We supply roast chicken equipment to shops and market stalls, and our customers want a gas rotisserie oven that roasts a large batch in full view of the queue. Please design one to these needs.

1. Eight spits, each turned, stopped and heated on its own, so that a slow day does not heat the whole oven.
2. At least 40 birds in all, each up to 2 kg and 170 mm across, without a spit bending permanently.
3. A 2 kg bird is done in about 75 minutes. The cook can match the heat to the birds on each spit in at least four steps. Spits turn at 1 to 4 rpm.
4. Propane at 37 mbar, from a hose with a G3/4 union nut; total input no more than 90 kW. The connection stands a 200 N pull on the hose, straight back.
5. If a flame goes out, its gas shuts off, even without mains power.
6. Mains is 230 V through a standard C13 lead.
7. Floor space 2,200 mm wide and 1,000 mm deep with the front closed, under a hood at 2,200 mm. The highest spit is no more than 1,900 mm above the floor.
8. Customers see the birds through the closed front. It opens with a pull under 50 N.
9. Fat falls into water at least 25 mm deep. Spits and fat container come out for daily washing without tools.
10. It rolls on a level floor and stays put when parked. Empty mass no more than 280 kg.
11. We expect to sell 150 a year, at a middle price for catering equipment.

The maker is a stainless sheet-metal shop with a small machining section. The volume will not pay for moulds or castings.

## Design

**What eight independent spits demand**

Forty birds on eight spits is five each. I take six, or 48 in all, so one spit can be out for loading. Six 2 kg birds weigh 6 x 2 x 9.81 = 118 N; I design for 130 N a spit.

A bay of 245 mm holds one bird between forks. Six bays and the end forks give 1,420 to 1,460 mm of usable bar. The pitch between spits is 202 mm, which leaves 32 mm between 170 mm birds. The spit axes then run from 308 to 1,722 mm above the floor.

**Choosing the layout**

| Choice | Taken | Alternative | Why it loses |
|---|---|---|---|
| Arrangement | One stack of eight | Two stacks of four, side by side | Five birds a spit need 2 x 5 x 245 = 2,450 mm; the limit is 2,200 |
| | | Eight spits on a turning wheel | They share heat and motion, so none runs alone |
| Birds a spit | Six | Seven | 2,245 mm wide with the castor pedals turned out, and a third more stress in the bar |
| Burners | Behind each spit | Below each spit | Fat falls on the flame |
| Heat steps | Move the spit | Gas tap only | The tap has a high and a low flame: two steps |
| Drive | A gear motor for each spit | One motor with chains | Eight clutches, and chains that must follow the moving spits |

Motors and switches go in a deep left column, gas in a right one, with 1,575 mm of oven between them.

**Heat without dripping on the flame**

Each burner is a row of ten perforated ceramic tiles, 1,443 mm long, which glow and radiate forward. The face leans 14 degrees downward, toward the spit. A sloping deflector above it leads fumes back to a flue behind the burners, away from the next tier.

A 1.6 mm jet passes 0.85 x 2.01 mm² x 62 m/s = 0.11 l/s of propane, or about 10 kW gross. Eight make 80 kW. Heating a 2 kg bird by 75 K and drying off 0.4 kg of water takes about 1.4 MJ. Its sixth of a burner gives 7.5 MJ in 75 minutes, so 19 % must reach the bird. That needs a roasting test.

The burner box is fixed at the right. At 200 °C it grows 1,563 x 17e-6 x 180 = 4.8 mm, so its left end slides on two studs with 8 mm of room. The frame over the tiles is hotter and slides on the box.

**A spit that moves, sags and grows**

The right end lies in one of five notches, 30 mm apart. The left end slides along a slot together with its socket and motor. The axis stands 182 to 299 mm from the tile face. The motor's carrier is 284 mm long and covers the 147 mm slot in every position.

The bar is 12.7 mm square on a span of 1,541 mm. With 130 N on the five middle forks and its own weight, the moment is 34.7 N m. That gives 102 MPa with a face down and 34,700 / 241 = 144 MPa with a corner down. Annealed 304 yields at about 205 MPa cold but only at about 145 at 200 °C, so a hot annealed bar would have little or no margin with a corner down. The bars are therefore bought cold-drawn, with a certificate for at least 350 MPa. If they lose the same share when hot, 350 x 145 / 205 = 248 MPa remain, 1.7 times the stress.

The loaded bar slopes about 2.5 degrees at its ends. The socket's square is therefore only 7 mm long: 0.4 mm of play over 7 mm allows 3.3 degrees. Behind it a recess leaves 7 mm for the bar to grow.

The motor gives 10 N m at 2.5 rpm, enough for 130 N hung 77 mm off centre. A bush in a block ahead of the motor bears the spit. The load hangs 39 mm in front of that block, so the motor's shaft still has to keep the socket level; wear there is to be tested.

**Gas that shuts itself off**

One square manifold feeds eight bought taps. Each tap has a thermocouple whose current holds the valve open, so it needs no mains. The inlet pipe has its own 3 mm bracket on the right wall. A 200 N pull at 27 mm from its bend gives 200 x 27 / 64.7 = 83 MPa in bending. The pipe sits 21 mm below the bracket's middle, so twist adds 3 x 200 x 21 / (42 x 3.04²) = 32 MPa of shear. Together that is about 100 MPa, against a yield of 205.

**Front, fat and floor**

Two 5 mm toughened panes swing on upright pivots. A 20 N magnet holds each one shut. Fully open, a pane meets a silicone buffer 110 mm from its pivot, so 50 N at the handle puts 50 x 753 / 110 = 342 N on the buffer.

The tray is 1,548 x 596 x 53 mm and slides between two runners. A drain cock, a ball valve with a 15 mm bore, sits under the 60 mm of floor that stand out in front of the base. Four castors rated 200 kg each carry the oven; the front two have brakes.

**Materials and making at 150 a year**

Pieces that repeat on each tier come to 1,200 a year. That pays for jigs and one simple press tool.

| Pieces | Material | Process | What it asks of the shape |
|---|---|---|---|
| Base, walls, top, tray, burner boxes, supports | 304 sheet, 0.76 to 1.9 mm | Laser, press brake, weld | Open sections, corner reliefs |
| Side covers | 304, 0.76 mm | Turret punch; fold the right one | Webs wider than the sheet |
| Deflectors | DC01 steel | Laser, fold, enamel | No welds; they hang on hooks |
| Motor carriers | Galvanised steel, 3.04 mm | Laser, fold, drill | Holes near bends drilled after folding |
| Slot bezels | 304, 0.76 mm | Press, polish | Generous radii |
| Spit bars, manifold, mixing tubes | 304 bar (cold-drawn for the spits) and tube | Saw, then grind or drill | Stock sections |
| Drive sockets | 303 bar | Turn, broach | Pilot hole for the square |
| Bearing blocks, door clamps | 6061-T6 | Mill, drill | Holes square to flat faces |
| Fork wires, feed pipes | 304 wire, copper tube | CNC bender | Straights between bends |

Bought: tiles and felts, taps, the drain cock and its weld-on socket, jets, thermocouples, knobs, gear motors, bushes, switches, mains inlet, glass, handles, magnets, castors and fasteners.

**Order of assembly**

1. Weld chassis, base, columns, spit supports, runners and top; fit the castors.
2. Build the gas train on the bench, fit it in the right column and test it for leaks.
3. Build each burner and slide it in from behind onto its jet holder.
4. Fit carriers, motors, switches and wiring; test the earth.
5. Fit the back panel, shields, covers and knobs.
6. Hang the deflectors, screw the cock into the tray with PTFE tape, slide the tray in, load the spits and hang the doors.

**Check against the brief**

| Need | Verdict |
|---|---|
| 1. Eight independent spits | Met: each has its own motor, switch, burner and gas tap |
| 2. 40 birds, no bent spit | Met for number and size: 48 birds. Strength met by sum: 144 MPa against about 248 in the hot cold-drawn bar; to be tested on a hot, full spit |
| 3. 75 minutes | To be tested |
| 3. Four heat steps; 1 to 4 rpm | **Missed with the oven lit:** the five positions can only be set cold. 2.5 rpm is met |
| 4. G3/4, 90 kW | Met: about 80 kW by sum; jet rate to be measured |
| 4. 200 N pull | Met by sum at the bracket's bend; to be tested at the welds and at the bolts. Each bolt has an 18 mm washer, as its 10 mm head alone would seat on a 1 mm rim round the 8 mm hole |
| 5. Flame failure | Met by the tap's principle; to be tested on every burner |
| 6. 230 V, C13 lead | Met: a fused 10 A C14 inlet feeds eight 15 W motors, 120 W in all |
| 7. Space | Met: 2,000 mm wide with pedals turned out, 878 deep over tray pull and gas nipple, 1,920 high; top spit at 1,722 |
| 8. View, pull under 50 N | Met: about 20 N at the handle |
| 9. Water, washing | Met for water and spits: the tray is 53 mm deep, and the spits lift out. Draining the tray through its cock and sliding it out is to be tried |
| 10. Rolls and parks | Met for rolling: 299 kg, 96 kg of birds and 23 kg of water make 418 kg, on castors for 4 x 200 = 800. The two front brakes are to be tried with a 50 N pull at a door |
| 10. 280 kg | **Missed:** about 299 kg, to be weighed. Panes of 4 mm would save only 2 x 16.35 / 5 = 6.5 kg, so I ask the buyer: may it stay over 280 kg? |
| 11. Middle price | Not costed: shop hours and bought parts must be priced before release, and the buyer must say what price counts as middle |

**Weak spots**

- With 25 mm of water the tray weighs about 35 kg; without a drain it would have to be bailed out or carried by two. The cock empties it first into a low pan, in several fillings: it holds 1.548 x 0.596 x 25 = 23 litres. The cock hangs 60 mm below the floor of the tray, which therefore can't be set down flat. A pull well to one side can bind the tray, so its lip needs a marked grip at the middle.
- The left column is cooled only by a draught through its grilles, so that side must stand clear of a wall. I estimate up to 89 °C at the top switch, which is rated 125 °C. Measure it with all burners lit. That is too hot for the finger that works it, so the column needs a fan, sized from this test.
- Hot deflectors may sag about 5 mm, which narrows the slot over the burner frame from 7.5 to about 4 mm, and fumes may then spill toward the birds. Each deflector needs a third bracket at mid-length.
- The motor carriers have no grip of their own. The cook pushes the spit's left end along by hand, so the distance is set before lighting; after that only the tap's low flame is left. The cook needs a long forked hook that takes hold of the socket from the front, with the hand outside the oven; it is to be tried on a full spit with the burners lit.
- The spit supports end 200 mm behind the front of the base, which leaves a way out of 145 to 165 mm past the open right door. If they ended at 125 mm, it would be only 70 to 90 mm, too tight for a fist; the cook would change grip and risk dropping 12 kg of hot birds. The way is to be tried with a gloved fist. The supports still cover every bird from the side, but they leave 75 mm more of the oven's right side open, so the roasting test must also show how much heat and fat leaves there.

The model below has no fan, hook, middle deflector brackets or tray grip yet. I won't release it without them, nor before it is priced and the buyer has answered on the mass and the price.

design.py (build123d, millimetres) builds the pieces and their assembly, and ends with product, the parts list, where each made piece names the folder of its shop programs. Its other words: bodies: what moves as one, the first standing still; joins: how the copies of a body hold; joints: a tree, each at 0 in the pose drawn; stops: copies that meet at the end of a range; followers: pushed along until they touch; cables: drawn only; order: each copy with the way it comes from, and how far; show: about six seconds of the product at work; carries: the load of its use; yearly: how many are made in a year; spec: the ratings, loads, sizes and flows of such a product. Part 1 of 3:

FILE: design.py
"""Gas rotisserie with eight spits, each with its own infrared burner and gear motor."""
from math import atan2, degrees, hypot, pi, radians, tan

from build123d import *


# Sheet gauges; a bend has an inside radius of one thickness, unless another is named
THIN, SHEET, PLATE, HEAVY, PAD = 0.76, 1.21, 1.9, 3.04, 6.35
WIDE_R = 2.5  # inside radius of the base and the inlet panel
PILOT, CLEAR, CLINCH, CLINCH_M6 = 3.2, 4.6, 5.4, 8.7  # holes for 4.2 tapping screws, M4 screws, and M4 and M6 clinch nuts

# Cabinet: x = 0 is the middle, y = 0 the front of the base
WIDTH, DEPTH, HEIGHT, SKIRT, FASCIA = 1920, 740, 1920, 60, 62
CASTOR_H, CASTOR_X, CASTOR_Y, WHEEL_D, TRAIL = 108, 900, 52, 80, 36
CASTOR_BOLTS = [(x, y) for x in (-40, 40) for y in (-30, 30)]
PEDAL_PIN, PEDAL_TRAVEL, SWIVELS = (-52, 0, -26), 15, (65, 95, 105, 105)
CHASSIS, TUBE_WALL, TUBE_R, CROSS_X = 44.45, 1.2, 2.5, 800
RAIL_L, CROSS_L = WIDTH - 20, DEPTH - 2 * CASTOR_Y - CHASSIS
DECK, ROOF = CASTOR_H + PAD + CHASSIS + SHEET, HEIGHT - FASCIA
TALL = ROOF - DECK
LEFT_SIDE, LEFT_WALL, LEFT_FRONT = -940, -780, 80
RIGHT_WALL, RIGHT_SIDE, RIGHT_FRONT, PANEL_Y, REAR = 795, 950, 440, 550, 736
POST_W, POST_D, POST_Y, RETURN, LAP = 50.8, 38.1, 536, 25, 15
SCREW_Z = (DECK + 24, (DECK + ROOF) / 2, ROOF - 24)
LEFT_SCREWS = [(y, z) for y in (LEFT_FRONT + 14, REAR - 14) for z in SCREW_Z]
RIGHT_SCREWS = [(592, z) for z in SCREW_Z[::2]]
BACK_Z = (SCREW_Z[0], SCREW_Z[1] - 21, SCREW_Z[1] + 21, SCREW_Z[2])
BACK_SCREWS = [(x, z) for x in (LEFT_WALL - LAP, RIGHT_WALL + LAP) for z in BACK_Z]
BACK_WASHER, BACK_WASHER_D, BACK_GROWTH, AIR_GAP = 1, 10, 10, 25  # the hot back panel floats on washers, behind a ventilated shield
FIN_SCREWS = [(470, DECK + 45), (470, ROOF - 45)]
HEAD_BOLTS = [(270, ROOF - 66), (380, ROOF - 66)]
FLUES, FLUE_PITCH, FLUE_W, FLUE_Y, FLUE_WALL, FLUE_RELIEF = 6, 250, 56, 690, 650, 3
VENT_L, VENT_W, VENT_PITCH, VENT_SLOTS, VENT_Y, VENT_ROWS = 30, 5, 11, 5, 668, (5, -31, -67)
TRAY_L, TRAY_FRONT, TRAY_H, TRAY_LIP, TRAY_PLAY = 1548, -60, 53, 28, 1.5
TRAY_X, TRAY_Z = LEFT_WALL + SHEET + TRAY_PLAY + TRAY_L / 2, DECK + SHEET
DRAIN_Y, DRAIN_BORE, DRAIN_BOSS, DRAIN_BOSS_H, G12 = -30, 15, 27, 14, 20.955  # a G1/2 cock under the tray's floor, in front of the base
COCK_Z, COCK_D, COCK_L, COCK_THREAD, BALL_Z, BALL_D, STEM_D = TRAY_Z - DRAIN_BOSS_H, 32, 46, 12, -17, 24, 8
RUNNER_Y, RUNNER_H, RUNNER_LIP, FLARE = (76, 520), TRAY_H + TRAY_PLAY + 2 * SHEET, 14, (10, 28)
APRON, APRON_W, APRON_LIP = Location((0, 525, DECK + 64), (13, 0, 0)), 130, 5
APRON_GROWTH, RESTS, REST_PITCH, REST_Y = 8, 4, 470, (POST_Y + 4, DEPTH - CASTOR_Y + 15)  # the hot apron slides on its rests
KERB_X, KERB_ANGLE, KERB_L, KERB_H = TRAY_X + TRAY_L / 2 - 10, 30, 64, 8

# Tiers: heights are taken from the spit's axis
TIERS, PITCH, LOWEST = 8, 202, 308
LEVELS = [LOWEST + i * PITCH for i in range(TIERS)]
CONTROL_Z, SWITCH_X, TAP_X, SWITCH, SWITCH_CUT = 72, -876, 888, 32, 29.5
NOTCHES, SLOT_Y = (300, 330, 360, 390, 420), 360
SETTINGS = (1, 4, 0, 2, 0, 4, 0, 4)
TURNS = (0, -50, -10, 0, 0, -15, -50, -10)
SUPPORT_Y, SUPPORT_TOP, SUPPORT_DROP = (200, 495), 2, (148, 162)  # the front leaves room for a gloved fist past the open door
GRILLE_PITCH, GRILLE_COLUMNS, GRILLE_ROWS = (70, VENT_ROWS[0] - VENT_ROWS[1]), range(-3, 5), range(4)  # fields of vents in the left cover

# Burner: FACE is the tiles' face, which leans down toward the spit
FACE = Plane(Location((0, 604, 16), (104, 0, 0)))
TILES, TILE_PITCH, TILE_L, TILE_W, TILE_T, TILE_LAP = 10, 145, 138, 92, 12.7, 8
BOX_X = (LEFT_WALL + 10, RIGHT_WALL - PLATE)  # the left end floats, with room to grow when hot
BOX_W, BOX_D, FLANGE_W = 78, 82, 128
SEAL_T, BED_GASKET, BED_GASKET_SET = 14.2, 3, 2.5  # free thicknesses of the ceramic felts, and the gasket's when clamped
BED = -TILE_T - BED_GASKET_SET
FLANGE = BED - THIN
FRAME_GROWTH, FRAME_LIP = 8, 7  # the frame slides lengthwise on its own lips
FRAME_X = (BOX_X[0] + FRAME_GROWTH, BOX_X[1] - FRAME_GROWTH)
FRAME_SCREWS = [(x, u) for x in (-740, 740) for u in (-53, 53)]
MOUNTS = [(622, 92), (692, 58)]
MIXER_D, MIXER_WALL, MIXER_X, MIXER_U, MIXER_W = 44.45, 0.9, (60, 742), -14, -57
VENTURI_L, THROAT_D, BELL_R, THROAT_L, DIFFUSER_D = 64, 34, 4, 10, 41
_, JET_Y, JET_Z = FACE.from_local_coords((0, MIXER_U, MIXER_W))
_, PROBE_Y, PROBE_Z = FACE.from_local_coords((0, -20, 8))
PROBE_L = 110  # the thermocouple reaches well over the last tile
SLOPE = Plane(Location((0, 578, 96), (32, 0, 0)))  # underside of the deflector above
DEFLECTOR_W, TOP_DEFLECTOR_W, EAR_W, HOOKS, HOOK_W = 110, 66, 62, (16, 50), 10
DEFLECTOR_X, BRACKET_X, HOOK_SLOTS = (-722, 785), (-700, 765), (18, 3)  # it passes the left post, and grows to the left

# Gas train
STIRRUP_X, HOLDER_HEX, HOLDER_STEPS, JET_BORE = 830, 14.287, (0, 9, 17, 28), 1.6
CONE_D, CONE_L = 9.5, 3.5  # the olive's seat: the 24 degree cone of ISO 8434-1, size 8 LL
HOLDER_X = STIRRUP_X - HOLDER_STEPS[1]
TAP_PIPE, TAP_REACH, TAP_THREAD, TAP_BACK, TAP_SCREWS, SPINDLE_OUT = 22, 28, 9, 69, (-17.5, 17.5), 32
MANIFOLD, MANIFOLD_WALL, MANIFOLD_Z = 31.75, 2.8, (DECK + 25, LEVELS[-1] + CONTROL_Z + 25)
MANIFOLD_X, MANIFOLD_Y = 827, PANEL_Y + SHEET + TAP_PIPE
MANIFOLD_BRACKETS, BRACKET_SCREWS = (LEVELS[0] + 130, LEVELS[-2] + 130), [(MANIFOLD_Y + 36, z) for z in (-10, 10)]
INLET_D, INLET_WALL, INLET_L, INLET_Z, INLET_HOLE = 26.9, 3.2, 155, DECK + 60, 39
INLET_Y, INLET_BRACKET_Y, INLET_BOLTS = MANIFOLD_Y + MANIFOLD / 2, 702, [(y, INLET_Z + 26) for y in (662, 682)]
NIPPLE_HEX, NIPPLE_L, NIPPLE_BORE, G34, G34_PITCH, G34_L = 31.75, 45, 19, 26.44, 1.814, 18  # G3/4, with flats for a 32 mm spanner
PIPE_D, PIPE_WALL, PIPE_R, PIPE_IN, PIPE_X = 7.938, 0.8, 12, 6, 942
STUB_X, STUB_WALL, STUB_HOLE = (MANIFOLD_X + MANIFOLD / 2 - MANIFOLD_WALL, TAP_X - TAP_REACH + PIPE_IN), 1, 8
PIPE_LEGS = (PIPE_X - TAP_X - TAP_REACH + PIPE_IN, PIPE_X - HOLDER_X - HOLDER_STEPS[3] + PIPE_IN)
PIPE_SPAN = hypot(JET_Y - MANIFOLD_Y, JET_Z - CONTROL_Z)
DIAL, DIAL_H, DIAL_R, KNOB_GAP = (90, 66), 14, 4, 6  # ovals: width, height
KNOB_HUB, KNOB_HUB_H, KNOB_BAR, KNOB_H = (58, 44), 17, 20, 30
SPINDLE_FLAT, GRUB_AT = 2.5, 20

# Drive
GUIDE_L, GUIDE_D, CARRIER_L, CARRIER_H, CARRIER_D, PLAY, HEADROOM = 168, 26, 284, 90, 22, 0.3, 1.3
GUIDE_X = LEFT_WALL - SHEET
CARRIER_X, DETENT_X = GUIDE_X - SHEET - PLAY, -14
BLOCK_Y, BLOCK_H, BLOCK_T, BUSH_D, BUSH_OD, CLIP_Y = (-72, 52), 50.8, 24.2, 25, 28, -60
BLOCK_X = CARRIER_X - HEAVY
MOTOR_X = BLOCK_X - BLOCK_T
MOTOR_SCREWS = [(-43, -20), (43, 20)]
SOCKET_X, SOCKET_D, SOCKET_L, SHAFT_D, PIN_AT = MOTOR_X + 1.5, BUSH_D - 0.04, 65, 10, 5.5
SQUARE, SQUARE_PILOT, SQUARE_DEEP, RECESS_D, RECESS_DEEP = 13.1, 13.5, 7, 19.5, 33  # a short square, so that the spit can sag and grow
DRIVE_X = SOCKET_X + SOCKET_L - SQUARE_DEEP / 2
SLOT_W = BUSH_D + 2
SLOT_L = NOTCHES[-1] - NOTCHES[0] + SLOT_W
BEZEL_L, BEZEL_W, BEZEL_H, BEZEL_R, BEZEL_SLOT = 236, 56, 12, 7, (212, 32)
RAIL_X, RAIL_Y, RAIL_CLIP, RAIL_EARTH = GUIDE_X - 25, (92, 110, 144), (134, 10), (134, 70)  # the wiring rail
CLIP_REACH, CLIP_RISE, CLIP_LEGS = 11.5, 5.3, 1.6  # a cushioned clamp for 6 mm

# Spit
BAR, BAR_R, POINT, POINT_FLAT, SPIT_X, LIFT = 12.7, 0.8, 10, 2, (-769, 775), 0.5
COLLAR_D, JOURNAL_D, NECK_D, JOURNAL_STEPS = 18, 10, 14, (0, 16.5, 21.5, 28, 45, 68)
HANDLE_L, HANDLE_D = 138, 25
HANDLE_THREAD = 28
STRIP = 0.8
HUB, HUB_L, HUB_PINCH, END_HUB, END_HUB_L = BAR + 2 * STRIP, 25.4, 0.2, 22.225, 20
WIRE, WIRE_R, WIRE_TIP, PRONG_L, PRONG_OUT, PRONG_KNEE, PRONG_ANGLE = 4, 6, 1.5, 107, 27, 15, 35
FORK_X, RIGHT_FORK_X = [20 + 245 * k for k in range(-2, 3)], 752
LEFT_FORK_X = (-715, -725, -705, -725, -725, -725, -686, -725)
THUMB_D, THUMB_L, SPADE, SPADE_T = 5, 40, (20, 14), 3

# Doors
GLASS, DOOR_Y, DOOR_X, DOOR_Z = 5, 57, (6, 815), (228, 1845)
CLAMP_L, CLAMP_H, CLAMP_T, CLAMP_R, CLAMP_EDGE, CLAMP_HOLES, CLAMP_PIVOT = 95, 57, 16, 6, 4, (-30, 5), 30
GASKET_T, GASKET_SET, PIVOT_X, PIVOT_L, PIVOT_BORE, PIVOT_POST, PIVOT_POST_H, WASHER = 1, 0.85, 805, 60, 8.2, 19.05, 62, 1.6
CLAMP_Y = DOOR_Y - GLASS / 2 - GASKET_SET
PIVOT_Y = CLAMP_Y - CLAMP_T / 2
POST_CLEAR, POST_ACCESS, POST_THREADS = 9, 16, (14, 17)  # for the M8 screw under each pivot post; depths of its M6 and M8
CLAMP_Z = (DECK + PIVOT_POST_H + WASHER + CLAMP_H / 2, ROOF - PAD - 1.5 - CLAMP_H / 2)
OPENING, STOP_ARM, BUFFER_D, BUFFER_L, STOP_D = 180, 110, 20, 20, 10
STOP = Vector(-STOP_ARM, DOOR_Y - GLASS / 2 - BUFFER_D / 2 - PIVOT_Y).rotate(Axis.Z, OPENING)  # the buffer that the open pane meets
GLASS_HOLE, SLEEVE_D, SLEEVE_L = 9, 8, 4.8
GRIP_X, GRIP_Z, GRIP_HOLES = 52, 1038, (-66, 66)
STRIKER_X, CATCH_Y, CATCH_SCREWS = 36, DOOR_Y + GLASS / 2 + THIN, (-45, 45)
INLET_AT, INLET_CUT, EARTH_AT = (-870, DECK + 90), (27.5, 32), (-830, DECK + 90)  # a fused IEC 60320 C14 inlet

X, Y, Z, SIDES = Vector(1, 0, 0), Vector(0, 1, 0), Vector(0, 0, 1), (-1, 1)
UP, DOWN = (Align.CENTER, Align.CENTER, Align.MIN), (Align.CENTER, Align.CENTER, Align.MAX)
TO_RIGHT, TO_LEFT, TO_FRONT, TO_BACK, TO_FLOOR = Rot(90, 90, 0), Rot(90, -90, 0), Rot(90, 0, 0), Rot(90, 180, 0), Rot(180, 0, 0)  # where a piece's z points


def folded(points, t, r):
    """Section of a bent sheet of inside radius r: the points run along one face, and the metal lies on their left."""
    p = [Vector(q) for q in points]
    left = [Z.cross(b - a).normalized() for a, b in zip(p, p[1:])]
    back = [q + (a + b) * t / (1 + a.dot(b)) for q, a, b in zip(p, left[:1] + left, left + left[-1:])]
    with BuildSketch() as section:
        Polygon(*p, *back[::-1], align=None)
        for near, far, a, b in zip(p[1:], back[1:], left, left[1:]):
            for corner, radius in zip((far, near) if a.cross(b).Z > 0 else (near, far), (r, r + t)):
                fillet(section.vertices().sort_by_distance(corner)[0], radius)
    return section.sketch


def profile(plane, points, t, start, end, r=None):
    """A length of bent sheet, square to the plane."""
    with BuildPart() as part:
        with BuildSketch(plane.offset(start)):
            add(folded(points, t, r or t))
        extrude(amount=end - start, dir=plane.z_dir)
    return part.part


def pan(length, width, depth, t, r=None):
    """A floor with four flanges that meet at welded corners; the weld fills the corner reliefs."""
    relief = (r or t) + 1.5 * t
    with BuildPart() as part:
        for plane, span, run in ((Plane.XZ, length / 2, width / 2), (Plane.YZ, width / 2, length / 2)):
            add(profile(plane, [(-span, depth), (-span, 0), (span, 0), (span, depth)], t, relief - run, run - relief, r))
            with BuildSketch(plane):
                with GridLocations(2 * span - t, 0, 2, 1), Locations((0, (depth + relief) / 2)):
                    Rectangle(t, depth - relief)
            extrude(amount=run - t - 0.15, both=True)
    return part.part


def pierce(plane, points, d, depth=8):
    """Round holes through the wall that lies in the plane."""
    with Locations(plane), Locations(*points):
        Cylinder(d / 2, 2 * depth, mode=Mode.SUBTRACT)


def box_tube(w, h, wall, length):
    with BuildPart() as part:
        with BuildSketch():
            RectangleRounded(w, h, max(TUBE_R, wall + 0.5))
            RectangleRounded(w - 2 * wall, h - 2 * wall, max(TUBE_R - wall, 0.5), mode=Mode.SUBTRACT)
        extrude(amount=length)
    return part.part


def turned(*points):
    """A round piece from its half section (radius, z)."""
    with BuildPart() as part:
        with BuildSketch(Plane.XZ):
            Polygon(*points, align=None)
        revolve(axis=Axis.Z)
    return part.part


def ring(bore, outside, length):
    return turned((bore / 2, 0), (outside / 2, 0), (outside / 2, length), (bore / 2, length))


def hexagon(across, start, end):
    with BuildPart() as part:
        with BuildSketch(Plane.XY.offset(start)):
            RegularPolygon(across / 2, 6, major_radius=False)
        extrude(amount=end - start)
    return part.part


def across(x):
    return Plane.YZ.offset(x)


def facing(y):
    return Plane.XZ.offset(-y)


def each_tier(points):
    return [(a, level + z) for level in LEVELS for a, z in points]


# ---- Cabinet

def make_base():
    with BuildPart() as part:
        add(pan(WIDTH, DEPTH, SKIRT, SHEET, WIDE_R))
        pierce(Plane.XY, [(s * PIVOT_X, DEPTH / 2 - PIVOT_Y) for s in SIDES], POST_CLEAR)
    return part.part


def make_chassis_rail():
    with BuildPart() as part:
        add(box_tube(CHASSIS, CHASSIS, TUBE_WALL, RAIL_L))
        for side, d in zip(SIDES, (POST_ACCESS, POST_CLEAR)):
            pierce(facing(side * CHASSIS / 2), [(PIVOT_Y - CASTOR_Y, RAIL_L / 2 + s * PIVOT_X) for s in SIDES], d)
    return part.part


def make_cross_member():
    return box_tube(CHASSIS, CHASSIS, TUBE_WALL, CROSS_L)


def make_castor_pad():
    with BuildPart() as part:
        with BuildSketch():
            RectangleRounded(104, 90, 5)
        extrude(amount=PAD)
        pierce(Plane.XY, CASTOR_BOLTS, 8)
    return part.part


def make_left_wall():
    y = LEFT_FRONT + SHEET
    with BuildPart() as part:
        add(profile(Plane.XY, [(LEFT_WALL - RETURN, y), (LEFT_WALL, y), (LEFT_WALL, REAR)], SHEET, DECK, ROOF))
        with BuildSketch(across(LEFT_WALL)):
            with Locations(*each_tier([(SLOT_Y, 0)])):
                SlotOverall(SLOT_L + 4, SLOT_W + 4)
        extrude(amount=-SHEET, mode=Mode.SUBTRACT)
        pierce(across(LEFT_WALL), each_tier(MOUNTS), CLINCH)
    return part.part


def make_switch_panel():
    x = LEFT_SIDE + THIN
    with BuildPart() as part:
        add(profile(Plane.XY, [(x, LEFT_FRONT + RETURN), (x, LEFT_FRONT), (LEFT_WALL, LEFT_FRONT)], SHEET, DECK, ROOF))
        with Locations(facing(LEFT_FRONT)), Locations(*each_tier([(SWITCH_X, CONTROL_Z)])):
            Box(SWITCH_CUT, SWITCH_CUT, 4, mode=Mode.SUBTRACT)
        pierce(across(x), LEFT_SCREWS[:3], PILOT)
    return part.part


def make_inlet_panel():
    x, y = LEFT_SIDE + THIN, REAR - RETURN
    with BuildPart() as part:
        add(profile(Plane.XY, [(GUIDE_X, y), (GUIDE_X, REAR), (x, REAR), (x, y)], SHEET, DECK, ROOF, WIDE_R))
        with Locations(facing(REAR)), Locations(INLET_AT):
            Box(*INLET_CUT, 4, mode=Mode.SUBTRACT)
        pierce(across(x), LEFT_SCREWS[3:], PILOT)
        pierce(facing(REAR), BACK_SCREWS[:4], PILOT)
        pierce(facing(REAR), [EARTH_AT], CLEAR)
        vents(facing(REAR), INLET_AT[0], VENT_ROWS[:1])  # a draught across each motor
    return part.part


def vents(plane, y, rows=VENT_ROWS, grilles=()):
    with Locations(plane), Locations(*sorted({*each_tier([(y, z) for z in rows]), *grilles})), GridLocations(VENT_PITCH, 0, VENT_SLOTS, 1):
        Box(VENT_W, VENT_L, 4, mode=Mode.SUBTRACT)


def make_left_cover():
    """The column is a chimney: room air enters by the grille at its foot, rises past motors and switches, and leaves by the one at its head."""
    dy, dz = GRILLE_PITCH
    grilles = [(SLOT_Y + i * dy, level + VENT_ROWS[0] + s * k * dz) for s, level in zip(SIDES, (LEVELS[0], LEVELS[-1])) for i in GRILLE_COLUMNS for k in GRILLE_ROWS]
    with BuildPart() as part:
        with BuildSketch(across(LEFT_SIDE)):
            with Locations(((LEFT_FRONT + REAR) / 2, DECK + TALL / 2)):
                Rectangle(REAR - LEFT_FRONT - 4, TALL - 2)
        extrude(amount=THIN)
        pierce(across(LEFT_SIDE), LEFT_SCREWS, CLEAR)
        vents(across(LEFT_SIDE), SLOT_Y, grilles=grilles)
    return part.part


def make_post():
    return box_tube(POST_W, POST_D, TUBE_WALL, TALL)


def make_right_wall():
    with BuildPart() as part:
        with BuildSketch(across(RIGHT_WALL)):
            with Locations(((RIGHT_FRONT + REAR) / 2, DECK + TALL / 2)):
                Rectangle(REAR - RIGHT_FRONT, TALL)
            with Locations(*each_tier([(JET_Y + 50, JET_Z)])):  # the mixing tubes slide in from behind
                SlotCenterToCenter(100, MIXER_D + 6, mode=Mode.SUBTRACT)
        extrude(amount=PLATE)
        pierce(across(RIGHT_WALL), each_tier(MOUNTS) + FIN_SCREWS, CLEAR)
        pierce(across(RIGHT_WALL), each_tier([(PROBE_Y, PROBE_Z)]), 11)
        pierce(across(RIGHT_WALL), [(y, level + z) for level in MANIFOLD_BRACKETS for y, z in BRACKET_SCREWS], PILOT)
        pierce(across(RIGHT_WALL), INLET_BOLTS, CLINCH_M6)
    return part.part


def make_screw_lug():
    with BuildPart() as part:
        Box(2 * (LAP - PLATE), 40, PLATE, align=DOWN)
        Hole(PILOT / 2)
    return part.part

def make_tap_panel():
    x = RIGHT_SIDE - THIN
    with BuildPart() as part:
        add(profile(Plane.XY, [(RIGHT_WALL + PLATE + 15, PANEL_Y), (x, PANEL_Y), (x, PANEL_Y + 55)], SHEET, DECK, ROOF))
        pierce(facing(PANEL_Y), each_tier([(TAP_X, CONTROL_Z)]), 12)
        pierce(facing(PANEL_Y), each_tier([(TAP_X + dx, CONTROL_Z) for dx in TAP_SCREWS]), CLEAR)
        pierce(facing(PANEL_Y), each_tier([(TAP_X, CONTROL_Z + 48)]), 7)  # the knob's index
        pierce(across(x), RIGHT_SCREWS, PILOT)
    return part.part


def make_right_cover():
    y = REAR + BACK_WASHER + 2 * THIN
    with BuildPart() as part:
        add(profile(Plane.XY, [(RIGHT_SIDE, PANEL_Y + 22), (RIGHT_SIDE, y), (RIGHT_WALL + 5, y)], THIN, DECK + 1, ROOF - 1))
        pierce(across(RIGHT_SIDE), RIGHT_SCREWS, CLEAR)
        pierce(facing(y), BACK_SCREWS[4:], CLEAR)
        pierce(facing(y), [(MANIFOLD_X, INLET_Z)], INLET_HOLE)
        vents(across(RIGHT_SIDE), VENT_Y)
    return part.part

def make_back_panel():
    """The flue's rear wall: it hangs on the top washers, the right ones guide it, and it grows down and to the left."""
    y, low, top = REAR + THIN, DECK + BACK_GROWTH, ROOF - 1
    with BuildPart() as part:
        add(profile(Plane.YZ, [(y - 20, low), (y, low), (y, top), (y - 20, top)], THIN, LEFT_WALL - RETURN, RIGHT_WALL + RETURN))
        with Locations(((LEFT_WALL + RIGHT_WALL) / 2, y, (low + top) / 2)), Locations(Plane.XZ), GridLocations(RIGHT_WALL - LEFT_WALL + RETURN, top - low, 2, 2):
            Box(RETURN + 2 * BACK_GROWTH, 8, 50, mode=Mode.SUBTRACT)  # the flanges stop short of the columns
        for x, z in BACK_SCREWS:
            with Locations(facing(y)), Locations((x, z + (BACK_GROWTH if z < BACK_Z[-1] else -BACK_GROWTH) / 2)):
                Box(BACK_WASHER_D + (0.4 if x > 0 else 2 * BACK_GROWTH), BACK_WASHER_D + BACK_GROWTH, 4, mode=Mode.SUBTRACT)
        with BuildSketch(facing(y)):  # clears the gas inlet, cold and hot
            with Locations((MANIFOLD_X, INLET_Z + BACK_GROWTH / 2)):
                SlotCenterToCenter(BACK_GROWTH, INLET_HOLE, rotation=90)
        extrude(amount=THIN, mode=Mode.SUBTRACT)
    return part.part


def make_back_shield():
    """Half of the outer skin; room air rises between it and the back panel."""
    y, (left, right), (low, high) = REAR + BACK_WASHER + THIN, (LEFT_WALL + 2, RIGHT_WALL - 2), (BACK_Z[0] - 16, BACK_Z[1] + 16)
    back = y + AIR_GAP
    with BuildPart() as part:
        add(profile(Plane.XY, [(RIGHT_WALL + RETURN, y), (right, y), (right, back), (left, back), (left, y), (LEFT_WALL - RETURN, y)], THIN, low + 3, high - 3))
        add(profile(Plane.YZ, [(back - 8, low), (back, low), (back, high), (back - 8, high)], THIN, left + 4, right - 4))
        pierce(facing(y), [(x, z) for x, z in BACK_SCREWS if z < high], CLEAR)
        pierce(facing(y), [(MANIFOLD_X, INLET_Z)], INLET_HOLE)
    return part.part


def make_ceiling():
    x = WIDTH / 2 - THIN
    with BuildPart() as part:
        add(profile(Plane.YZ, [(THIN, 0), (DEPTH, 0), (DEPTH, FASCIA - 2 * THIN)], SHEET, -x, x))
        with BuildSketch():  # flue slots
            with Locations((0, FLUE_Y)), GridLocations(FLUE_PITCH, 0, FLUES, 1):
                SlotOverall(FLUE_PITCH - 30, FLUE_W)
        extrude(amount=SHEET, mode=Mode.SUBTRACT)
        pierce(Plane.XY, [(x, CATCH_Y + 28) for x in CATCH_SCREWS], PILOT)
        pierce(Plane.XY, [(s * (PIVOT_X + at.X), PIVOT_Y + at.Y) for s in SIDES for at in (Vector(), STOP)], 10)
    return part.part


def make_top():
    """Three fascias; the ceiling's upstand closes the rear. The flue's front wall is folded down and stitch-welded to the ceiling."""
    half, root = FLUES * FLUE_PITCH / 2, FLUE_WALL - FLUE_RELIEF
    with BuildPart() as part:
        with Locations((0, DEPTH / 2 + 5)):
            add(pan(WIDTH, DEPTH + 10, FASCIA, THIN))
        split(bisect_by=facing(DEPTH))
        with Locations((0, DEPTH)):  # the flue's mouth
            Box(2 * (half + FLUE_RELIEF), 2 * (DEPTH - root), 4, mode=Mode.SUBTRACT)
        add(profile(Plane.YZ, [(root, 0), (FLUE_WALL, 0), (FLUE_WALL, FASCIA - SHEET)], THIN, -half, half))
    return part.part


def support_plate(top, bottoms):
    """A plate that stands forward from the right wall, with its front edge turned in."""
    front, back = SUPPORT_Y
    with BuildPart() as part:
        add(profile(Plane.XY, [(RIGHT_WALL - 20, front), (RIGHT_WALL, front), (RIGHT_WALL, back)], PLATE, min(bottoms), top))
        if bottoms[0] > bottoms[1]:
            with BuildSketch(across(RIGHT_WALL)):
                Polygon((front, bottoms[1]), (back, bottoms[1]), (front + 12, bottoms[0]), (front, bottoms[0]), align=None)
            extrude(amount=-20, mode=Mode.SUBTRACT)
    return part.part


def make_spit_support(drops=SUPPORT_DROP):
    with BuildPart() as part:
        add(support_plate(SUPPORT_TOP, [-drop for drop in drops]))
        with BuildSketch(across(RIGHT_WALL)):
            with Locations(*[(y, 5.2) for y in NOTCHES]):
                SlotCenterToCenter(10, JOURNAL_D + 0.4, rotation=90)
        extrude(amount=-PLATE, mode=Mode.SUBTRACT)
    return part.part


def make_foot_support():
    with BuildPart() as part:
        add(make_spit_support([LOWEST - DECK] * 2))
        pierce(across(RIGHT_WALL), [(FIN_SCREWS[0][0], FIN_SCREWS[0][1] - LOWEST)], PILOT)
    return part.part


def make_head_plate():
    with BuildPart() as part:
        add(support_plate(ROOF - 0.5, [LEVELS[-1] + PITCH - drop for drop in SUPPORT_DROP]))
        pierce(across(RIGHT_WALL), FIN_SCREWS[1:], PILOT)
        pierce(across(RIGHT_WALL), HEAD_BOLTS, 6.6)
    return part.part


def make_head_angle():
    x = RIGHT_WALL - PLATE
    with BuildPart() as part:
        add(profile(Plane.XZ, [(x, ROOF - 78), (x, ROOF), (x - 25, ROOF)], PLATE, -400, -250))
        pierce(across(x), HEAD_BOLTS, 6.6)
    return part.part


def make_apron():
    """Leads fat from under the lowest burner into the tray; a kerb across its right corner keeps it inside the tray's end. Its left end is free to grow."""
    kerb, left = Pos(KERB_X, 0) * Rot(0, 0, -KERB_ANGLE), LEFT_WALL + APRON_GROWTH
    with BuildPart() as part:
        add(profile(Plane.YZ, [(0, -APRON_LIP), (0, 0), (APRON_W, 0)], THIN, left, RIGHT_WALL))
        with Locations((left, 0)):
            Box(2 * POST_W + 1, 106, 20, mode=Mode.SUBTRACT)  # clears the post
        with Locations((KERB_X + 20, -4)):
            Box(60, 12, 20, mode=Mode.SUBTRACT)  # the lip stops short of the kerb
        with Locations(kerb * Pos(30, KERB_L / 2)):
            Box(60, 2 * KERB_L, 20, mode=Mode.SUBTRACT)
        add(kerb * profile(Plane.XZ, [(-1, 0), (3 * THIN, 0), (3 * THIN, KERB_H)], THIN, -KERB_L, -4))
    return part.part


def make_apron_rest():
    """Reaches forward from over the rear chassis rail, and keeps the apron's lip above the tray's rim."""
    (front, back), under = REST_Y, Plane(APRON)
    low, high = [tuple(under.from_local_coords((0, u, 0)))[1:] for u in (front - APRON.position.Y, APRON_W - 10)]
    with BuildPart() as part:
        with BuildSketch(Plane.YZ):
            Polygon((low[0], DECK), (back, DECK), (back, DECK + 20), high, low, align=None)
        extrude(amount=SHEET / 2, both=True)
    return part.part


def make_drip_rail():
    return profile(Plane.XZ, [(LEFT_WALL, DECK + 84), (LEFT_WALL, DECK + 70), (LEFT_WALL + 18, DECK + 59)], THIN, 2 - POST_Y, -LEFT_FRONT - 10)


def make_tray_runner():
    """A channel with a flared mouth; its upper lip keeps the drawn tray from tipping."""
    (front, back), (out, ahead), h = RUNNER_Y, FLARE, RUNNER_H / 2
    with BuildPart() as part:
        add(profile(Plane.XZ, [(RUNNER_LIP, h), (0, h), (0, -h), (RUNNER_LIP, -h)], SHEET, -back, -front - 6))
        add(profile(Plane.XY, [(0, back), (0, front), (-out, front - ahead)], SHEET, 4 - h, h - 4))
    return part.part


def make_tray():
    with BuildPart() as part:
        add(pan(TRAY_L, POST_Y - TRAY_FRONT, TRAY_H, SHEET))
        pierce(Plane.XY, [(0, DRAIN_Y - (TRAY_FRONT + POST_Y) / 2)], DRAIN_BORE)
    return part.part


def make_cock_body():
    """A ball valve: its male thread points up, its stem to the front."""
    r, thread_r, low = COCK_D / 2, G12 / 2, COCK_THREAD - COCK_L
    with BuildPart() as part:
        add(turned((0, COCK_THREAD), (thread_r, COCK_THREAD), (thread_r, 0), (r, 0), (r, low + 2), (r - 2.5, low + 2), (r - 2.5, -COCK_L), (thread_r, -COCK_L), (thread_r, low), (0, low)))
        with Locations(Location((0, 0, BALL_Z), (90, 0, 0))):
            Cylinder(7, 20, align=UP)
            Cylinder(STEM_D / 2 + 0.05, 30, align=UP, mode=Mode.SUBTRACT)
            Sphere(BALL_D / 2 + 0.05, mode=Mode.SUBTRACT)
        Hole(DRAIN_BORE / 2)
    return part.part


def make_cock_ball():
    """Ball, stem and butterfly handle; the ball's bore and the handle lie across the cock when shut."""
    with BuildPart() as part:
        Sphere(BALL_D / 2)
        pierce(Plane.YZ, [(0, 0)], DRAIN_BORE, BALL_D)
        with Locations((0, 0, 9)):
            Cylinder(STEM_D / 2, 13, align=UP)
        with Locations((0, 0, 21)):
            Box(46, 8, 12, align=UP)
    return part.part


def make_tray_pull():
    top, edge = TRAY_H + 4, TRAY_H - 9
    return profile(Plane.YZ, [(-TRAY_LIP, edge), (-TRAY_LIP, top), (-SHEET, top), (-SHEET, edge)], SHEET, 4 - TRAY_L / 2, TRAY_L / 2 - 4)


# ---- Burner

def make_burner_box():
    flange, wall = FLANGE_W / 2, BOX_W / 2 - THIN
    with BuildPart() as part:
        add(profile(Plane.YZ, [(flange, FLANGE), (wall, FLANGE), (wall, THIN - BOX_D), (-wall, THIN - BOX_D), (-wall, FLANGE), (-flange, FLANGE)], THIN, *BOX_X))
        pierce(Plane.XY.offset(FLANGE), FRAME_SCREWS, CLEAR)
    return part.part


def ladder(span, width, window, t):
    """A flat layer of the burner, with a window for each tile."""
    with BuildPart() as part:
        with BuildSketch():
            with Locations((sum(span) / 2, 0)):
                Rectangle(span[1] - span[0], width)
            with GridLocations(TILE_PITCH, 0, TILES, 1):
                Rectangle(*window, mode=Mode.SUBTRACT)
        extrude(amount=t / 2, both=True)
        pierce(Plane.XY, FRAME_SCREWS, CLEAR, t)
    return part.part


def make_tile_bed():
    """Seam-welded on the box: it closes both ends and bridges the box under every tile joint."""
    return ladder(BOX_X, FLANGE_W, (TILE_L - TILE_LAP, TILE_W - 2 * TILE_LAP), THIN)


def make_bed_gasket():
    return ladder(FRAME_X, FLANGE_W - 2, (TILE_L - TILE_LAP, TILE_W - 2 * TILE_LAP), BED_GASKET)


def make_burner_end(screws=5.5):
    """Closes the box; on the right it also closes the wall's slot, right back to the back panel."""
    with BuildPart() as part:
        with BuildSketch(Plane.YZ):
            Polygon((584, -12), (616, -50), (640, -48), (REAR - 0.5, -22), (REAR - 0.5, 66), (630, 102), (610, 102), (584, 84), align=None)
        extrude(amount=PLATE)
        pierce(Plane.YZ, MOUNTS, screws)
    return part.part


def make_deflector_bracket():
    """Stands on the box; its sloping edge and hooks carry the deflector."""
    ear = [(3, -16), (3, 0), *[(u + s * HOOK_W / 2, w) for u in HOOKS for s, w in ((-1, 0), (-1, 4), (1, 4), (1, 0))], (EAR_W, 0)]
    foot = [(BOX_W / 2, 6 - BOX_D), (BOX_W / 2, -30), (FLANGE_W / 2 + 5, -26)]
    with BuildPart() as part:
        with BuildSketch(Plane.YZ):
            Polygon(*[tuple(plane.from_local_coords((0, u, w)))[1:] for plane, points in ((SLOPE, ear[::-1]), (FACE, foot[::-1])) for u, w in points], align=None)
        extrude(amount=PLATE / 2, both=True)
    return part.part


def make_burner_inlet_end():
    with BuildPart() as part:
        add(make_burner_end(screws=4))
        pierce(Plane.YZ, [(JET_Y, JET_Z)], MIXER_D + 0.2)
        pierce(Plane.YZ, [(PROBE_Y, PROBE_Z)], 6)  # M6 x 0.75 for the thermocouple
    return part.part


def make_mixing_tube():
    return ring(MIXER_D - 2 * MIXER_WALL, MIXER_D, MIXER_X[1] - MIXER_X[0])


def make_venturi():
    """Bell mouth, throat and a 4 degree diffuser; the mouth is at z = 0."""
    r, throat = MIXER_D / 2, THROAT_D / 2
    with BuildPart() as part:
        with BuildSketch(Plane.XZ):
            with BuildLine():
                Polyline((throat + BELL_R, 0), (r, 0), (r, -VENTURI_L), (DIFFUSER_D / 2, -VENTURI_L), (throat, -BELL_R - THROAT_L), (throat, -BELL_R))
                RadiusArc((throat, -BELL_R), (throat + BELL_R, 0), BELL_R)
            make_face()
        revolve(axis=Axis.Z)
    return part.part


def make_baffle():
    wall, w = BOX_W / 2 - THIN, MIXER_W + MIXER_D / 2
    return profile(Plane.YZ, [(-wall, w + 15), (-wall, w), (wall, w), (wall, w + 15)], THIN, -100, 120)


def make_stirrup():
    """Holds the jet on the mixing tube's axis, and leaves the mouth open to the air."""
    r, root = MIXER_D / 2 + PLATE, RIGHT_WALL + 3 - STIRRUP_X
    with BuildPart() as part:
        add(profile(Plane.XZ, [(root, -r), (0, -r), (0, r), (root, r)], PLATE, -13, 10))
        with BuildSketch(Plane.YZ):
            with Locations((-5, 0)):
                SlotCenterToCenter(10, 12.2)
        extrude(amount=-PLATE, mode=Mode.SUBTRACT)
    return part.part


def make_burner_frame(crimped=True):
    """Both its edges are rolled behind the box's flanges, over the whole length, while a jig presses the felts."""
    u, back = FLANGE_W / 2 + 2 * THIN, FLANGE - 2 * THIN
    lip = [(u, back), (u - FRAME_LIP, back)] if crimped else [(u, back - FRAME_LIP + (4 - 0.75 * pi) * THIN)]
    with BuildPart() as part:
        add(profile(Plane.YZ, [*lip[::-1], (u, THIN), (-u, THIN), *[(-a, w) for a, w in lip]], THIN, *FRAME_X))
        with BuildSketch():
            RectangleRounded((TILES - 1) * TILE_PITCH + TILE_L - 2 * TILE_LAP, TILE_W - 2 * TILE_LAP, 2)
            with Locations(*FRAME_SCREWS):
                SlotCenterToCenter(FRAME_GROWTH + 2, CLEAR)
        extrude(amount=THIN, mode=Mode.SUBTRACT)
    return part.part


def make_tile():
    with BuildPart() as part:
        Box(TILE_L, TILE_W, TILE_T, align=DOWN)
        Box(TILE_L - 6, TILE_W - 12, 0.5, align=DOWN, mode=Mode.SUBTRACT)  # the burning field, inside a plain rim
        with GridLocations(26, 26, 5, 3):
            Box(1.3, 1.3, TILE_T, align=DOWN, mode=Mode.SUBTRACT)
    return part.part


def make_tile_seal():
    """Packs the tiles' edges and the joints between them; its windows are a little tight, and the frame squeezes it flush."""
    return ladder(FRAME_X, FLANGE_W - 2, (TILE_L - 1, TILE_W - 1), SEAL_T)


def make_deflector(width=DEFLECTOR_W):
    with BuildPart() as part:
        add(profile(Plane.YZ, [(0, -12), (0, 0), (width, 0)], THIN, *DEFLECTOR_X))
        for x, length in zip(BRACKET_X, HOOK_SLOTS):
            with Locations(*[(x, u) for u in HOOKS]):
                Box(length, HOOK_W + 1, 4, mode=Mode.SUBTRACT)
    return part.part


def make_top_deflector():
    return make_deflector(TOP_DEFLECTOR_W)


def make_thermocouple():
    with BuildPart() as part:
        add(turned((0, -PROBE_L), (1.5, 1 - PROBE_L), (2.5, 15 - PROBE_L), (2.5, -8), (3, -8), (3, 0), (2, 0), (2, 18), (0, 18)))
        add(hexagon(8, 0, 8))
    return part.part


def make_thermocouple_nut():
    with BuildPart() as part:
        Cylinder(4, 7, align=DOWN)
        add(hexagon(9, 0, 6))
    return part.part


# ---- Gas train

def make_manifold():
    with BuildPart() as part:
        add(box_tube(MANIFOLD, MANIFOLD, MANIFOLD_WALL, MANIFOLD_Z[1] - MANIFOLD_Z[0]))
        pierce(across(MANIFOLD / 2), each_tier([(0, CONTROL_Z - MANIFOLD_Z[0])]), STUB_HOLE)
        pierce(facing(MANIFOLD / 2), [(0, INLET_Z - MANIFOLD_Z[0])], 20)
    return part.part


def make_manifold_cap():
    with BuildPart() as part:
        with BuildSketch():
            RectangleRounded(MANIFOLD - 2, MANIFOLD - 2, 2.5)
        extrude(amount=HEAVY)
    return part.part


def make_tap_stub():
    """Welded into the manifold; the tap's nut and olive seal on it at any angle."""
    return ring(PIPE_D - 2 * STUB_WALL, PIPE_D, STUB_X[1] - STUB_X[0])


def make_manifold_bracket():
    x = RIGHT_WALL + PLATE
    with BuildPart() as part:
        add(profile(Plane.XY, [(x, INLET_Y + 32), (x, INLET_Y), (MANIFOLD_X + 10, INLET_Y)], PLATE, -20, 20))
        with BuildSketch(across(x)):
            with Locations(*BRACKET_SCREWS):
                SlotCenterToCenter(3, CLEAR)
        extrude(amount=PLATE, mode=Mode.SUBTRACT)
    return part.part


def make_inlet_pipe():
    return ring(INLET_D - 2 * INLET_WALL, INLET_D, INLET_L)


def make_inlet_nipple():
    root = NIPPLE_L - G34_L - 5
    with BuildPart() as part:
        add(hexagon(NIPPLE_HEX, 0, root))
        add(turned((0, root), (G34 / 2, root), (G34 / 2, NIPPLE_L - 1.5), (G34 / 2 - 1.5, NIPPLE_L), (0, NIPPLE_L)))
        Hole(NIPPLE_BORE / 2)
    return part.part


def make_inlet_bracket():
    """Welded to the inlet pipe and bolted to the right wall: it takes the hose's pull."""
    x, y = RIGHT_WALL + PLATE, INLET_BRACKET_Y
    with BuildPart() as part:
        add(profile(Plane.XY, [(MANIFOLD_X + 25, y), (x, y), (x, y - 54)], HEAVY, INLET_Z, INLET_Z + 42))
        pierce(facing(y), [(MANIFOLD_X, INLET_Z)], INLET_D)
        pierce(across(x), INLET_BOLTS, 8)
    return part.part


def make_feed_pipe():
    with BuildPart() as part:
        with BuildLine():
            path = FilletPolyline((-PIPE_LEGS[0], 0), (0, 0), (0, PIPE_SPAN), (-PIPE_LEGS[1], PIPE_SPAN), radius=PIPE_R)
        with BuildSketch(across(-PIPE_LEGS[0])):
            Circle(PIPE_D / 2)
            Circle(PIPE_D / 2 - PIPE_WALL, mode=Mode.SUBTRACT)
        sweep(path=path)
    return part.part


def make_jet_holder():
    """M12 x 1 at both ends, for the lock nut and the pipe's nut; M8 x 1 inside for the jet, and a cone for the olive."""
    _, a, b, end = HOLDER_STEPS
    with BuildPart() as part:
        add(turned((0, 0), (5.3, 0), (6, 0.7), (6, end - 0.7), (5.3, end), (0, end)))
        add(hexagon(HOLDER_HEX, a, b))
        add(turned((0, 0), (4, 0), (4, 8), (3.5, 8), (3.5, end - PIPE_IN), (4, end - PIPE_IN), (4, end - CONE_L), (CONE_D / 2, end), (0, end)), mode=Mode.SUBTRACT)
    return part.part

def make_jet():
    with BuildPart() as part:
        add(turned((0, -6), (3.5, -6), (4, -5.5), (4, 4.5), (3, 6.5), (0, 6.5)))
        add(hexagon(10, 0, 4.5))
        add(turned((0, -6), (2, -6), (2, 3), (JET_BORE / 2, 4.25), (JET_BORE / 2, 6.5), (0, 6.5)), mode=Mode.SUBTRACT)
    return part.part


def olive():
    return turned((0, -CONE_L), (4, -CONE_L), (CONE_D / 2, 0), (0, 0))


def make_pipe_nut():
    with BuildPart() as part:
        add(hexagon(14, -8, 6))
        Cylinder(6, 8, align=DOWN, mode=Mode.SUBTRACT)
        add(olive())
        Hole(PIPE_D / 2)
    return part.part


def make_tap_body():
    with BuildPart() as part:
        with BuildSketch():
            SlotOverall(45, 10)
        extrude(amount=-4)
        add(turned((0, 0), (13, 0), (13, -39), (10, -39), (10, 7 - TAP_BACK), (6.5, 7 - TAP_BACK), (6.5, -TAP_BACK), (4, -TAP_BACK), (4, 7 - TAP_BACK), (0, 7 - TAP_BACK)))
        with Locations(Location((0, 0, -TAP_PIPE), (0, 90, 0))):
            Cylinder(7.5, 2 * (TAP_REACH - TAP_THREAD))
            Cylinder(6, 2 * TAP_REACH)
            Cylinder(4, 2 * TAP_REACH, mode=Mode.SUBTRACT)
        with Locations(*[Location((s * TAP_REACH, 0, -TAP_PIPE), (0, 90 * s, 0)) for s in SIDES]):
            add(olive(), mode=Mode.SUBTRACT)
        add(turned((0, 0), (4.1, 0), (4.1, -4), (6.05, -4), (6.05, -TAP_PIPE - 6), (0, -TAP_PIPE - 6)), mode=Mode.SUBTRACT)  # the plug's seat
        pierce(Plane.XY, [(x, 0) for x in TAP_SCREWS], 4, 5)
    return part.part


def make_tap_plug():
    with BuildPart() as part:
        add(turned((0, -11.5), (4.05, -11.5), (4.05, -4), (6, -4), (6, -TAP_PIPE - 6), (0, -TAP_PIPE - 6)))
        pierce(Plane.XZ, [(0, -TAP_PIPE)], 5)  # the gas way, across the pipes when shut
    return part.part


def spindle_section(play=0):
    with BuildSketch() as section:
        Circle(4 + play)
        with Locations((0, -SPINDLE_FLAT - play - 2)):
            Rectangle(8, 4, mode=Mode.SUBTRACT)
    return section.sketch


def make_tap_spindle():
    with BuildPart() as part:
        add(turned((0, -8), (4, -8), (4, 5), (0, 5)))
        extrude(spindle_section(), amount=SPINDLE_OUT, dir=(0, 0, 1))
    return part.part


def oval(size, height, edge):
    with BuildPart() as part:
        with BuildSketch():
            Ellipse(size[0] / 2, size[1] / 2)
        extrude(amount=height)
        if edge:
            fillet(part.edges().sort_by(Axis.Z)[-1], edge)
    return part.part

def make_knob():
    with BuildPart() as part:
        with BuildSketch(Plane.YZ):  # the grip bar
            Trapezoid(KNOB_HUB[1] - 2, KNOB_H, 87, align=(Align.CENTER, Align.MIN))
            fillet(vertices().group_by(Axis.Y)[-1], 6)
        extrude(amount=KNOB_BAR / 2, both=True)
        fillet([edge for edge in part.edges() if abs(edge.center().X) > 1 and edge.center().Z > 1], 2)
        add(oval(KNOB_HUB, KNOB_HUB_H, 2))
        split(bisect_by=Plane.XY.offset(2))  # clears the tap's screws when pushed in
        extrude(spindle_section(0.05), amount=SPINDLE_OUT - SHEET - KNOB_GAP, dir=Z, mode=Mode.SUBTRACT)  # for an 8 mm D spindle, 6.5 across the flat
        pierce(facing(-KNOB_HUB[1] / 4), [(0, GRUB_AT)], 5, KNOB_HUB[1] / 4)  # M5 for the set screw, from below
    return part.part


def make_dial_ring():
    with BuildPart() as part:
        add(oval(DIAL, DIAL_H, DIAL_R))
        add(oval(KNOB_HUB, DIAL_H, edge=None), mode=Mode.SUBTRACT)
    return part.part


# ---- Drive

def make_guide():
    low, high = -CARRIER_H / 2 - PLAY - SHEET, CARRIER_H / 2 + HEADROOM + SHEET
    detents = [(CARRIER_X + DETENT_X - GUIDE_X, y - SLOT_Y) for y in NOTCHES]
    with BuildPart() as part:
        add(profile(Plane.XZ, [(-GUIDE_D, low + 14), (-GUIDE_D, low), (0, low), (0, high), (-GUIDE_D, high), (-GUIDE_D, high - 14)], SHEET, -GUIDE_L / 2, GUIDE_L / 2))
        with BuildSketch(Plane.YZ):
            SlotOverall(SLOT_L, SLOT_W)
        extrude(amount=-SHEET, mode=Mode.SUBTRACT)
        with BuildSketch(Plane.XY.offset(low)):
            with Locations(*detents):
                SlotOverall(6, 2.8)
        extrude(amount=SHEET, mode=Mode.SUBTRACT)
        pierce(Plane.XY.offset(high), detents, 8)  # for the plunger's screwdriver
    return part.part


def make_carrier():
    """Its web runs close behind the slot, and is long enough to shut it in every notch."""
    h = CARRIER_H / 2
    with BuildPart() as part:
        add(profile(Plane.XZ, [(-CARRIER_D, -h), (0, -h), (0, h), (-CARRIER_D, h)], HEAVY, -CARRIER_L / 2, CARRIER_L / 2))
        pierce(Plane.YZ, [(0, 0)], 36)  # clears the bush's flange
        pierce(Plane.YZ, MOTOR_SCREWS, 4)
        pierce(Plane.XY.offset(-h), [(DETENT_X, 0)], 6)
        pierce(Plane.XY.offset(h), [(DETENT_X, 0)], 8)  # for the plunger's screwdriver
    return part.part


def make_bearing_block():
    """Lies between carrier and motor; its bush bears the socket and the spit's weight."""
    with BuildPart() as part:
        with Locations((sum(BLOCK_Y) / 2, 0)):
            Box(BLOCK_Y[1] - BLOCK_Y[0], BLOCK_H, BLOCK_T, align=DOWN)
        CounterSinkHole(BUSH_OD / 2, BUSH_OD / 2 + 1.5, counter_sink_angle=90)
        pierce(Plane.XY, MOTOR_SCREWS, 4.5, BLOCK_T)
        pierce(Plane.XY, [(CLIP_Y, 0)], 5, BLOCK_T)  # M5 for the cable clip
    return part.part


def make_socket_bush():
    return turned((BUSH_D / 2, -15), (BUSH_OD / 2 - 0.2, -15), (BUSH_OD / 2, -14.4), (BUSH_OD / 2, 0), (17.5, 0), (17.5, 1.5), (BUSH_D / 2 + 0.8, 1.5), (BUSH_D / 2, 0.7))


def make_plunger_body():
    with BuildPart() as part:
        add(turned((0, -14), (3, -14), (3, 0), (1.8, 0), (1.8, -8), (0, -8)))
        with Locations((0, 0, -14)):
            Box(6, 1, 2.4, mode=Mode.SUBTRACT)
    return part.part


def make_plunger_ball():
    with BuildPart() as part:
        with Locations((0, 0, -0.8)):
            Sphere(1.75)
    return part.part


def make_gear_motor():
    with BuildPart() as part:
        Box(100, 58, 3, align=DOWN)
        Box(70, 58, 30, align=DOWN)  # gearbox
        with Locations((0, 0, -30)):
            Cylinder(16, 42, align=DOWN)
        with Locations((0, 0, -40)):
            Box(48, 48, 16, align=DOWN)  # laminations
        with Locations((-32, 0, -34)):
            Box(22, 30, 28, align=DOWN)  # coil
        with Locations((-43, -8, -48), (-43, 8, -48)):
            Box(16, 0.8, 6.3)  # tabs
        with Locations((-26, 20, -48)):
            Box(16, 0.8, 6.3)  # earth tab, on the laminations
        Cylinder(SHAFT_D / 2 + 0.03, 20, align=DOWN, mode=Mode.SUBTRACT)
        pierce(Plane.XY, MOTOR_SCREWS, CLEAR, 3)
    return part.part


def make_motor_shaft():
    with BuildPart() as part:
        add(turned((0, -20), (SHAFT_D / 2 - 0.01, -20), (SHAFT_D / 2 - 0.01, 24), (0, 24)))
        pierce(Plane.XZ, [(0, SOCKET_X - MOTOR_X + PIN_AT)], 4)
    return part.part


def make_socket():
    r, land, floor = SOCKET_D / 2, SOCKET_L - SQUARE_DEEP, SOCKET_L - RECESS_DEEP
    with BuildPart() as part:
        add(turned((SHAFT_D / 2, 0), (r, 0), (r, SOCKET_L - 1.5), (r - 1.5, SOCKET_L), (SQUARE_PILOT / 2, SOCKET_L), (SQUARE_PILOT / 2, land),
                   (RECESS_D / 2, land), (RECESS_D / 2, floor), (SHAFT_D / 2, floor)))
        with Locations((0, 0, SOCKET_L)):
            Box(SQUARE, SQUARE, SQUARE_DEEP, align=DOWN, mode=Mode.SUBTRACT)
        pierce(Plane.XZ, [(0, PIN_AT)], 4, r)
    return part.part


def bezel_form(inset=0, below=0):
    """The solid that the bezel's outside wraps, or with an inset its inside."""
    with BuildPart() as part:
        with BuildSketch(Plane.XY.offset(-below)):
            SlotOverall(BEZEL_L - 2 * inset, BEZEL_W - 2 * inset)
        extrude(amount=BEZEL_H - inset + below)
        fillet(part.edges().group_by(Axis.Z)[-1], BEZEL_R - inset)
    return part.part


def make_bezel():
    with BuildPart() as part:
        add(bezel_form())
        add(bezel_form(THIN), mode=Mode.SUBTRACT)
        with BuildSketch():
            SlotOverall(*BEZEL_SLOT)
        extrude(amount=BEZEL_H, mode=Mode.SUBTRACT)
    return part.part


# ---- Spit

def make_spit_bar():
    with BuildPart() as part:
        with BuildSketch(Plane.YZ):
            RectangleRounded(BAR, BAR, BAR_R)
        extrude(amount=SPIT_X[1] - SPIT_X[0])
        for turn in range(0, 360, 90):  # the point's four bevels
            with BuildSketch(Plane.XY.rotated((turn, 0, 0))):
                Polygon((0, POINT_FLAT / 2), (POINT, BAR / 2), (0, BAR / 2), align=None)
            extrude(amount=BAR, both=True, mode=Mode.SUBTRACT)
    return part.part


def journal_outline():
    """Two collars with the bearing groove between them, a neck, and the handle's M10 thread with its relief."""
    _, a, b, c, d, end = JOURNAL_STEPS
    collar, groove, neck = COLLAR_D / 2, JOURNAL_D / 2, NECK_D / 2
    return [(collar, 0), (collar, a), (groove, a), (groove, b), (collar, b), (collar, c - 2), (neck, c), (neck, d), (3.9, d), (3.9, d + 3), (5, d + 3), (5, end - 1), (4, end)]


def make_journal():
    return turned((0, 0), *journal_outline(), (0, JOURNAL_STEPS[-1]))


def make_spit_handle():
    r = HANDLE_D / 2
    with BuildPart() as part:
        with BuildSketch(Plane.XZ):
            with BuildLine():
                Polyline((r, 14), (r - 4, 0), (5, 0), (5, HANDLE_THREAD), (0, HANDLE_THREAD), (0, HANDLE_L + 0.3), (r - 5, HANDLE_L))
                RadiusArc((r - 5, HANDLE_L), (r, HANDLE_L - 5), 5)
                SagittaArc((r, HANDLE_L - 5), (r, 14), -1)
            make_face()
        revolve(axis=Axis.Z)
    return part.part


def hub_path(inset=0):
    """A sleeve that is slit behind; its jaws close in toward the slit and pinch the bar."""
    half = HUB / 2 - inset
    side, root, tip = half + 0.15, half + HUB_PINCH, half - HUB_PINCH
    return [(side, 2), (side, tip), (-side, root), (-side, -root), (side, -tip), (side, -2)]


def make_fork_hub():
    return profile(Plane.XY, hub_path(), STRIP, -HUB_L / 2, HUB_L / 2)


def make_end_hub():
    with BuildPart() as part:
        with BuildSketch():
            Rectangle(END_HUB, END_HUB)
            Rectangle(SQUARE, SQUARE, mode=Mode.SUBTRACT)
            Circle(SQUARE_PILOT / 2, mode=Mode.SUBTRACT)
        extrude(amount=END_HUB_L / 2, both=True)
        pierce(facing(-END_HUB / 2), [(0, 0)], THUMB_D)
    return part.part
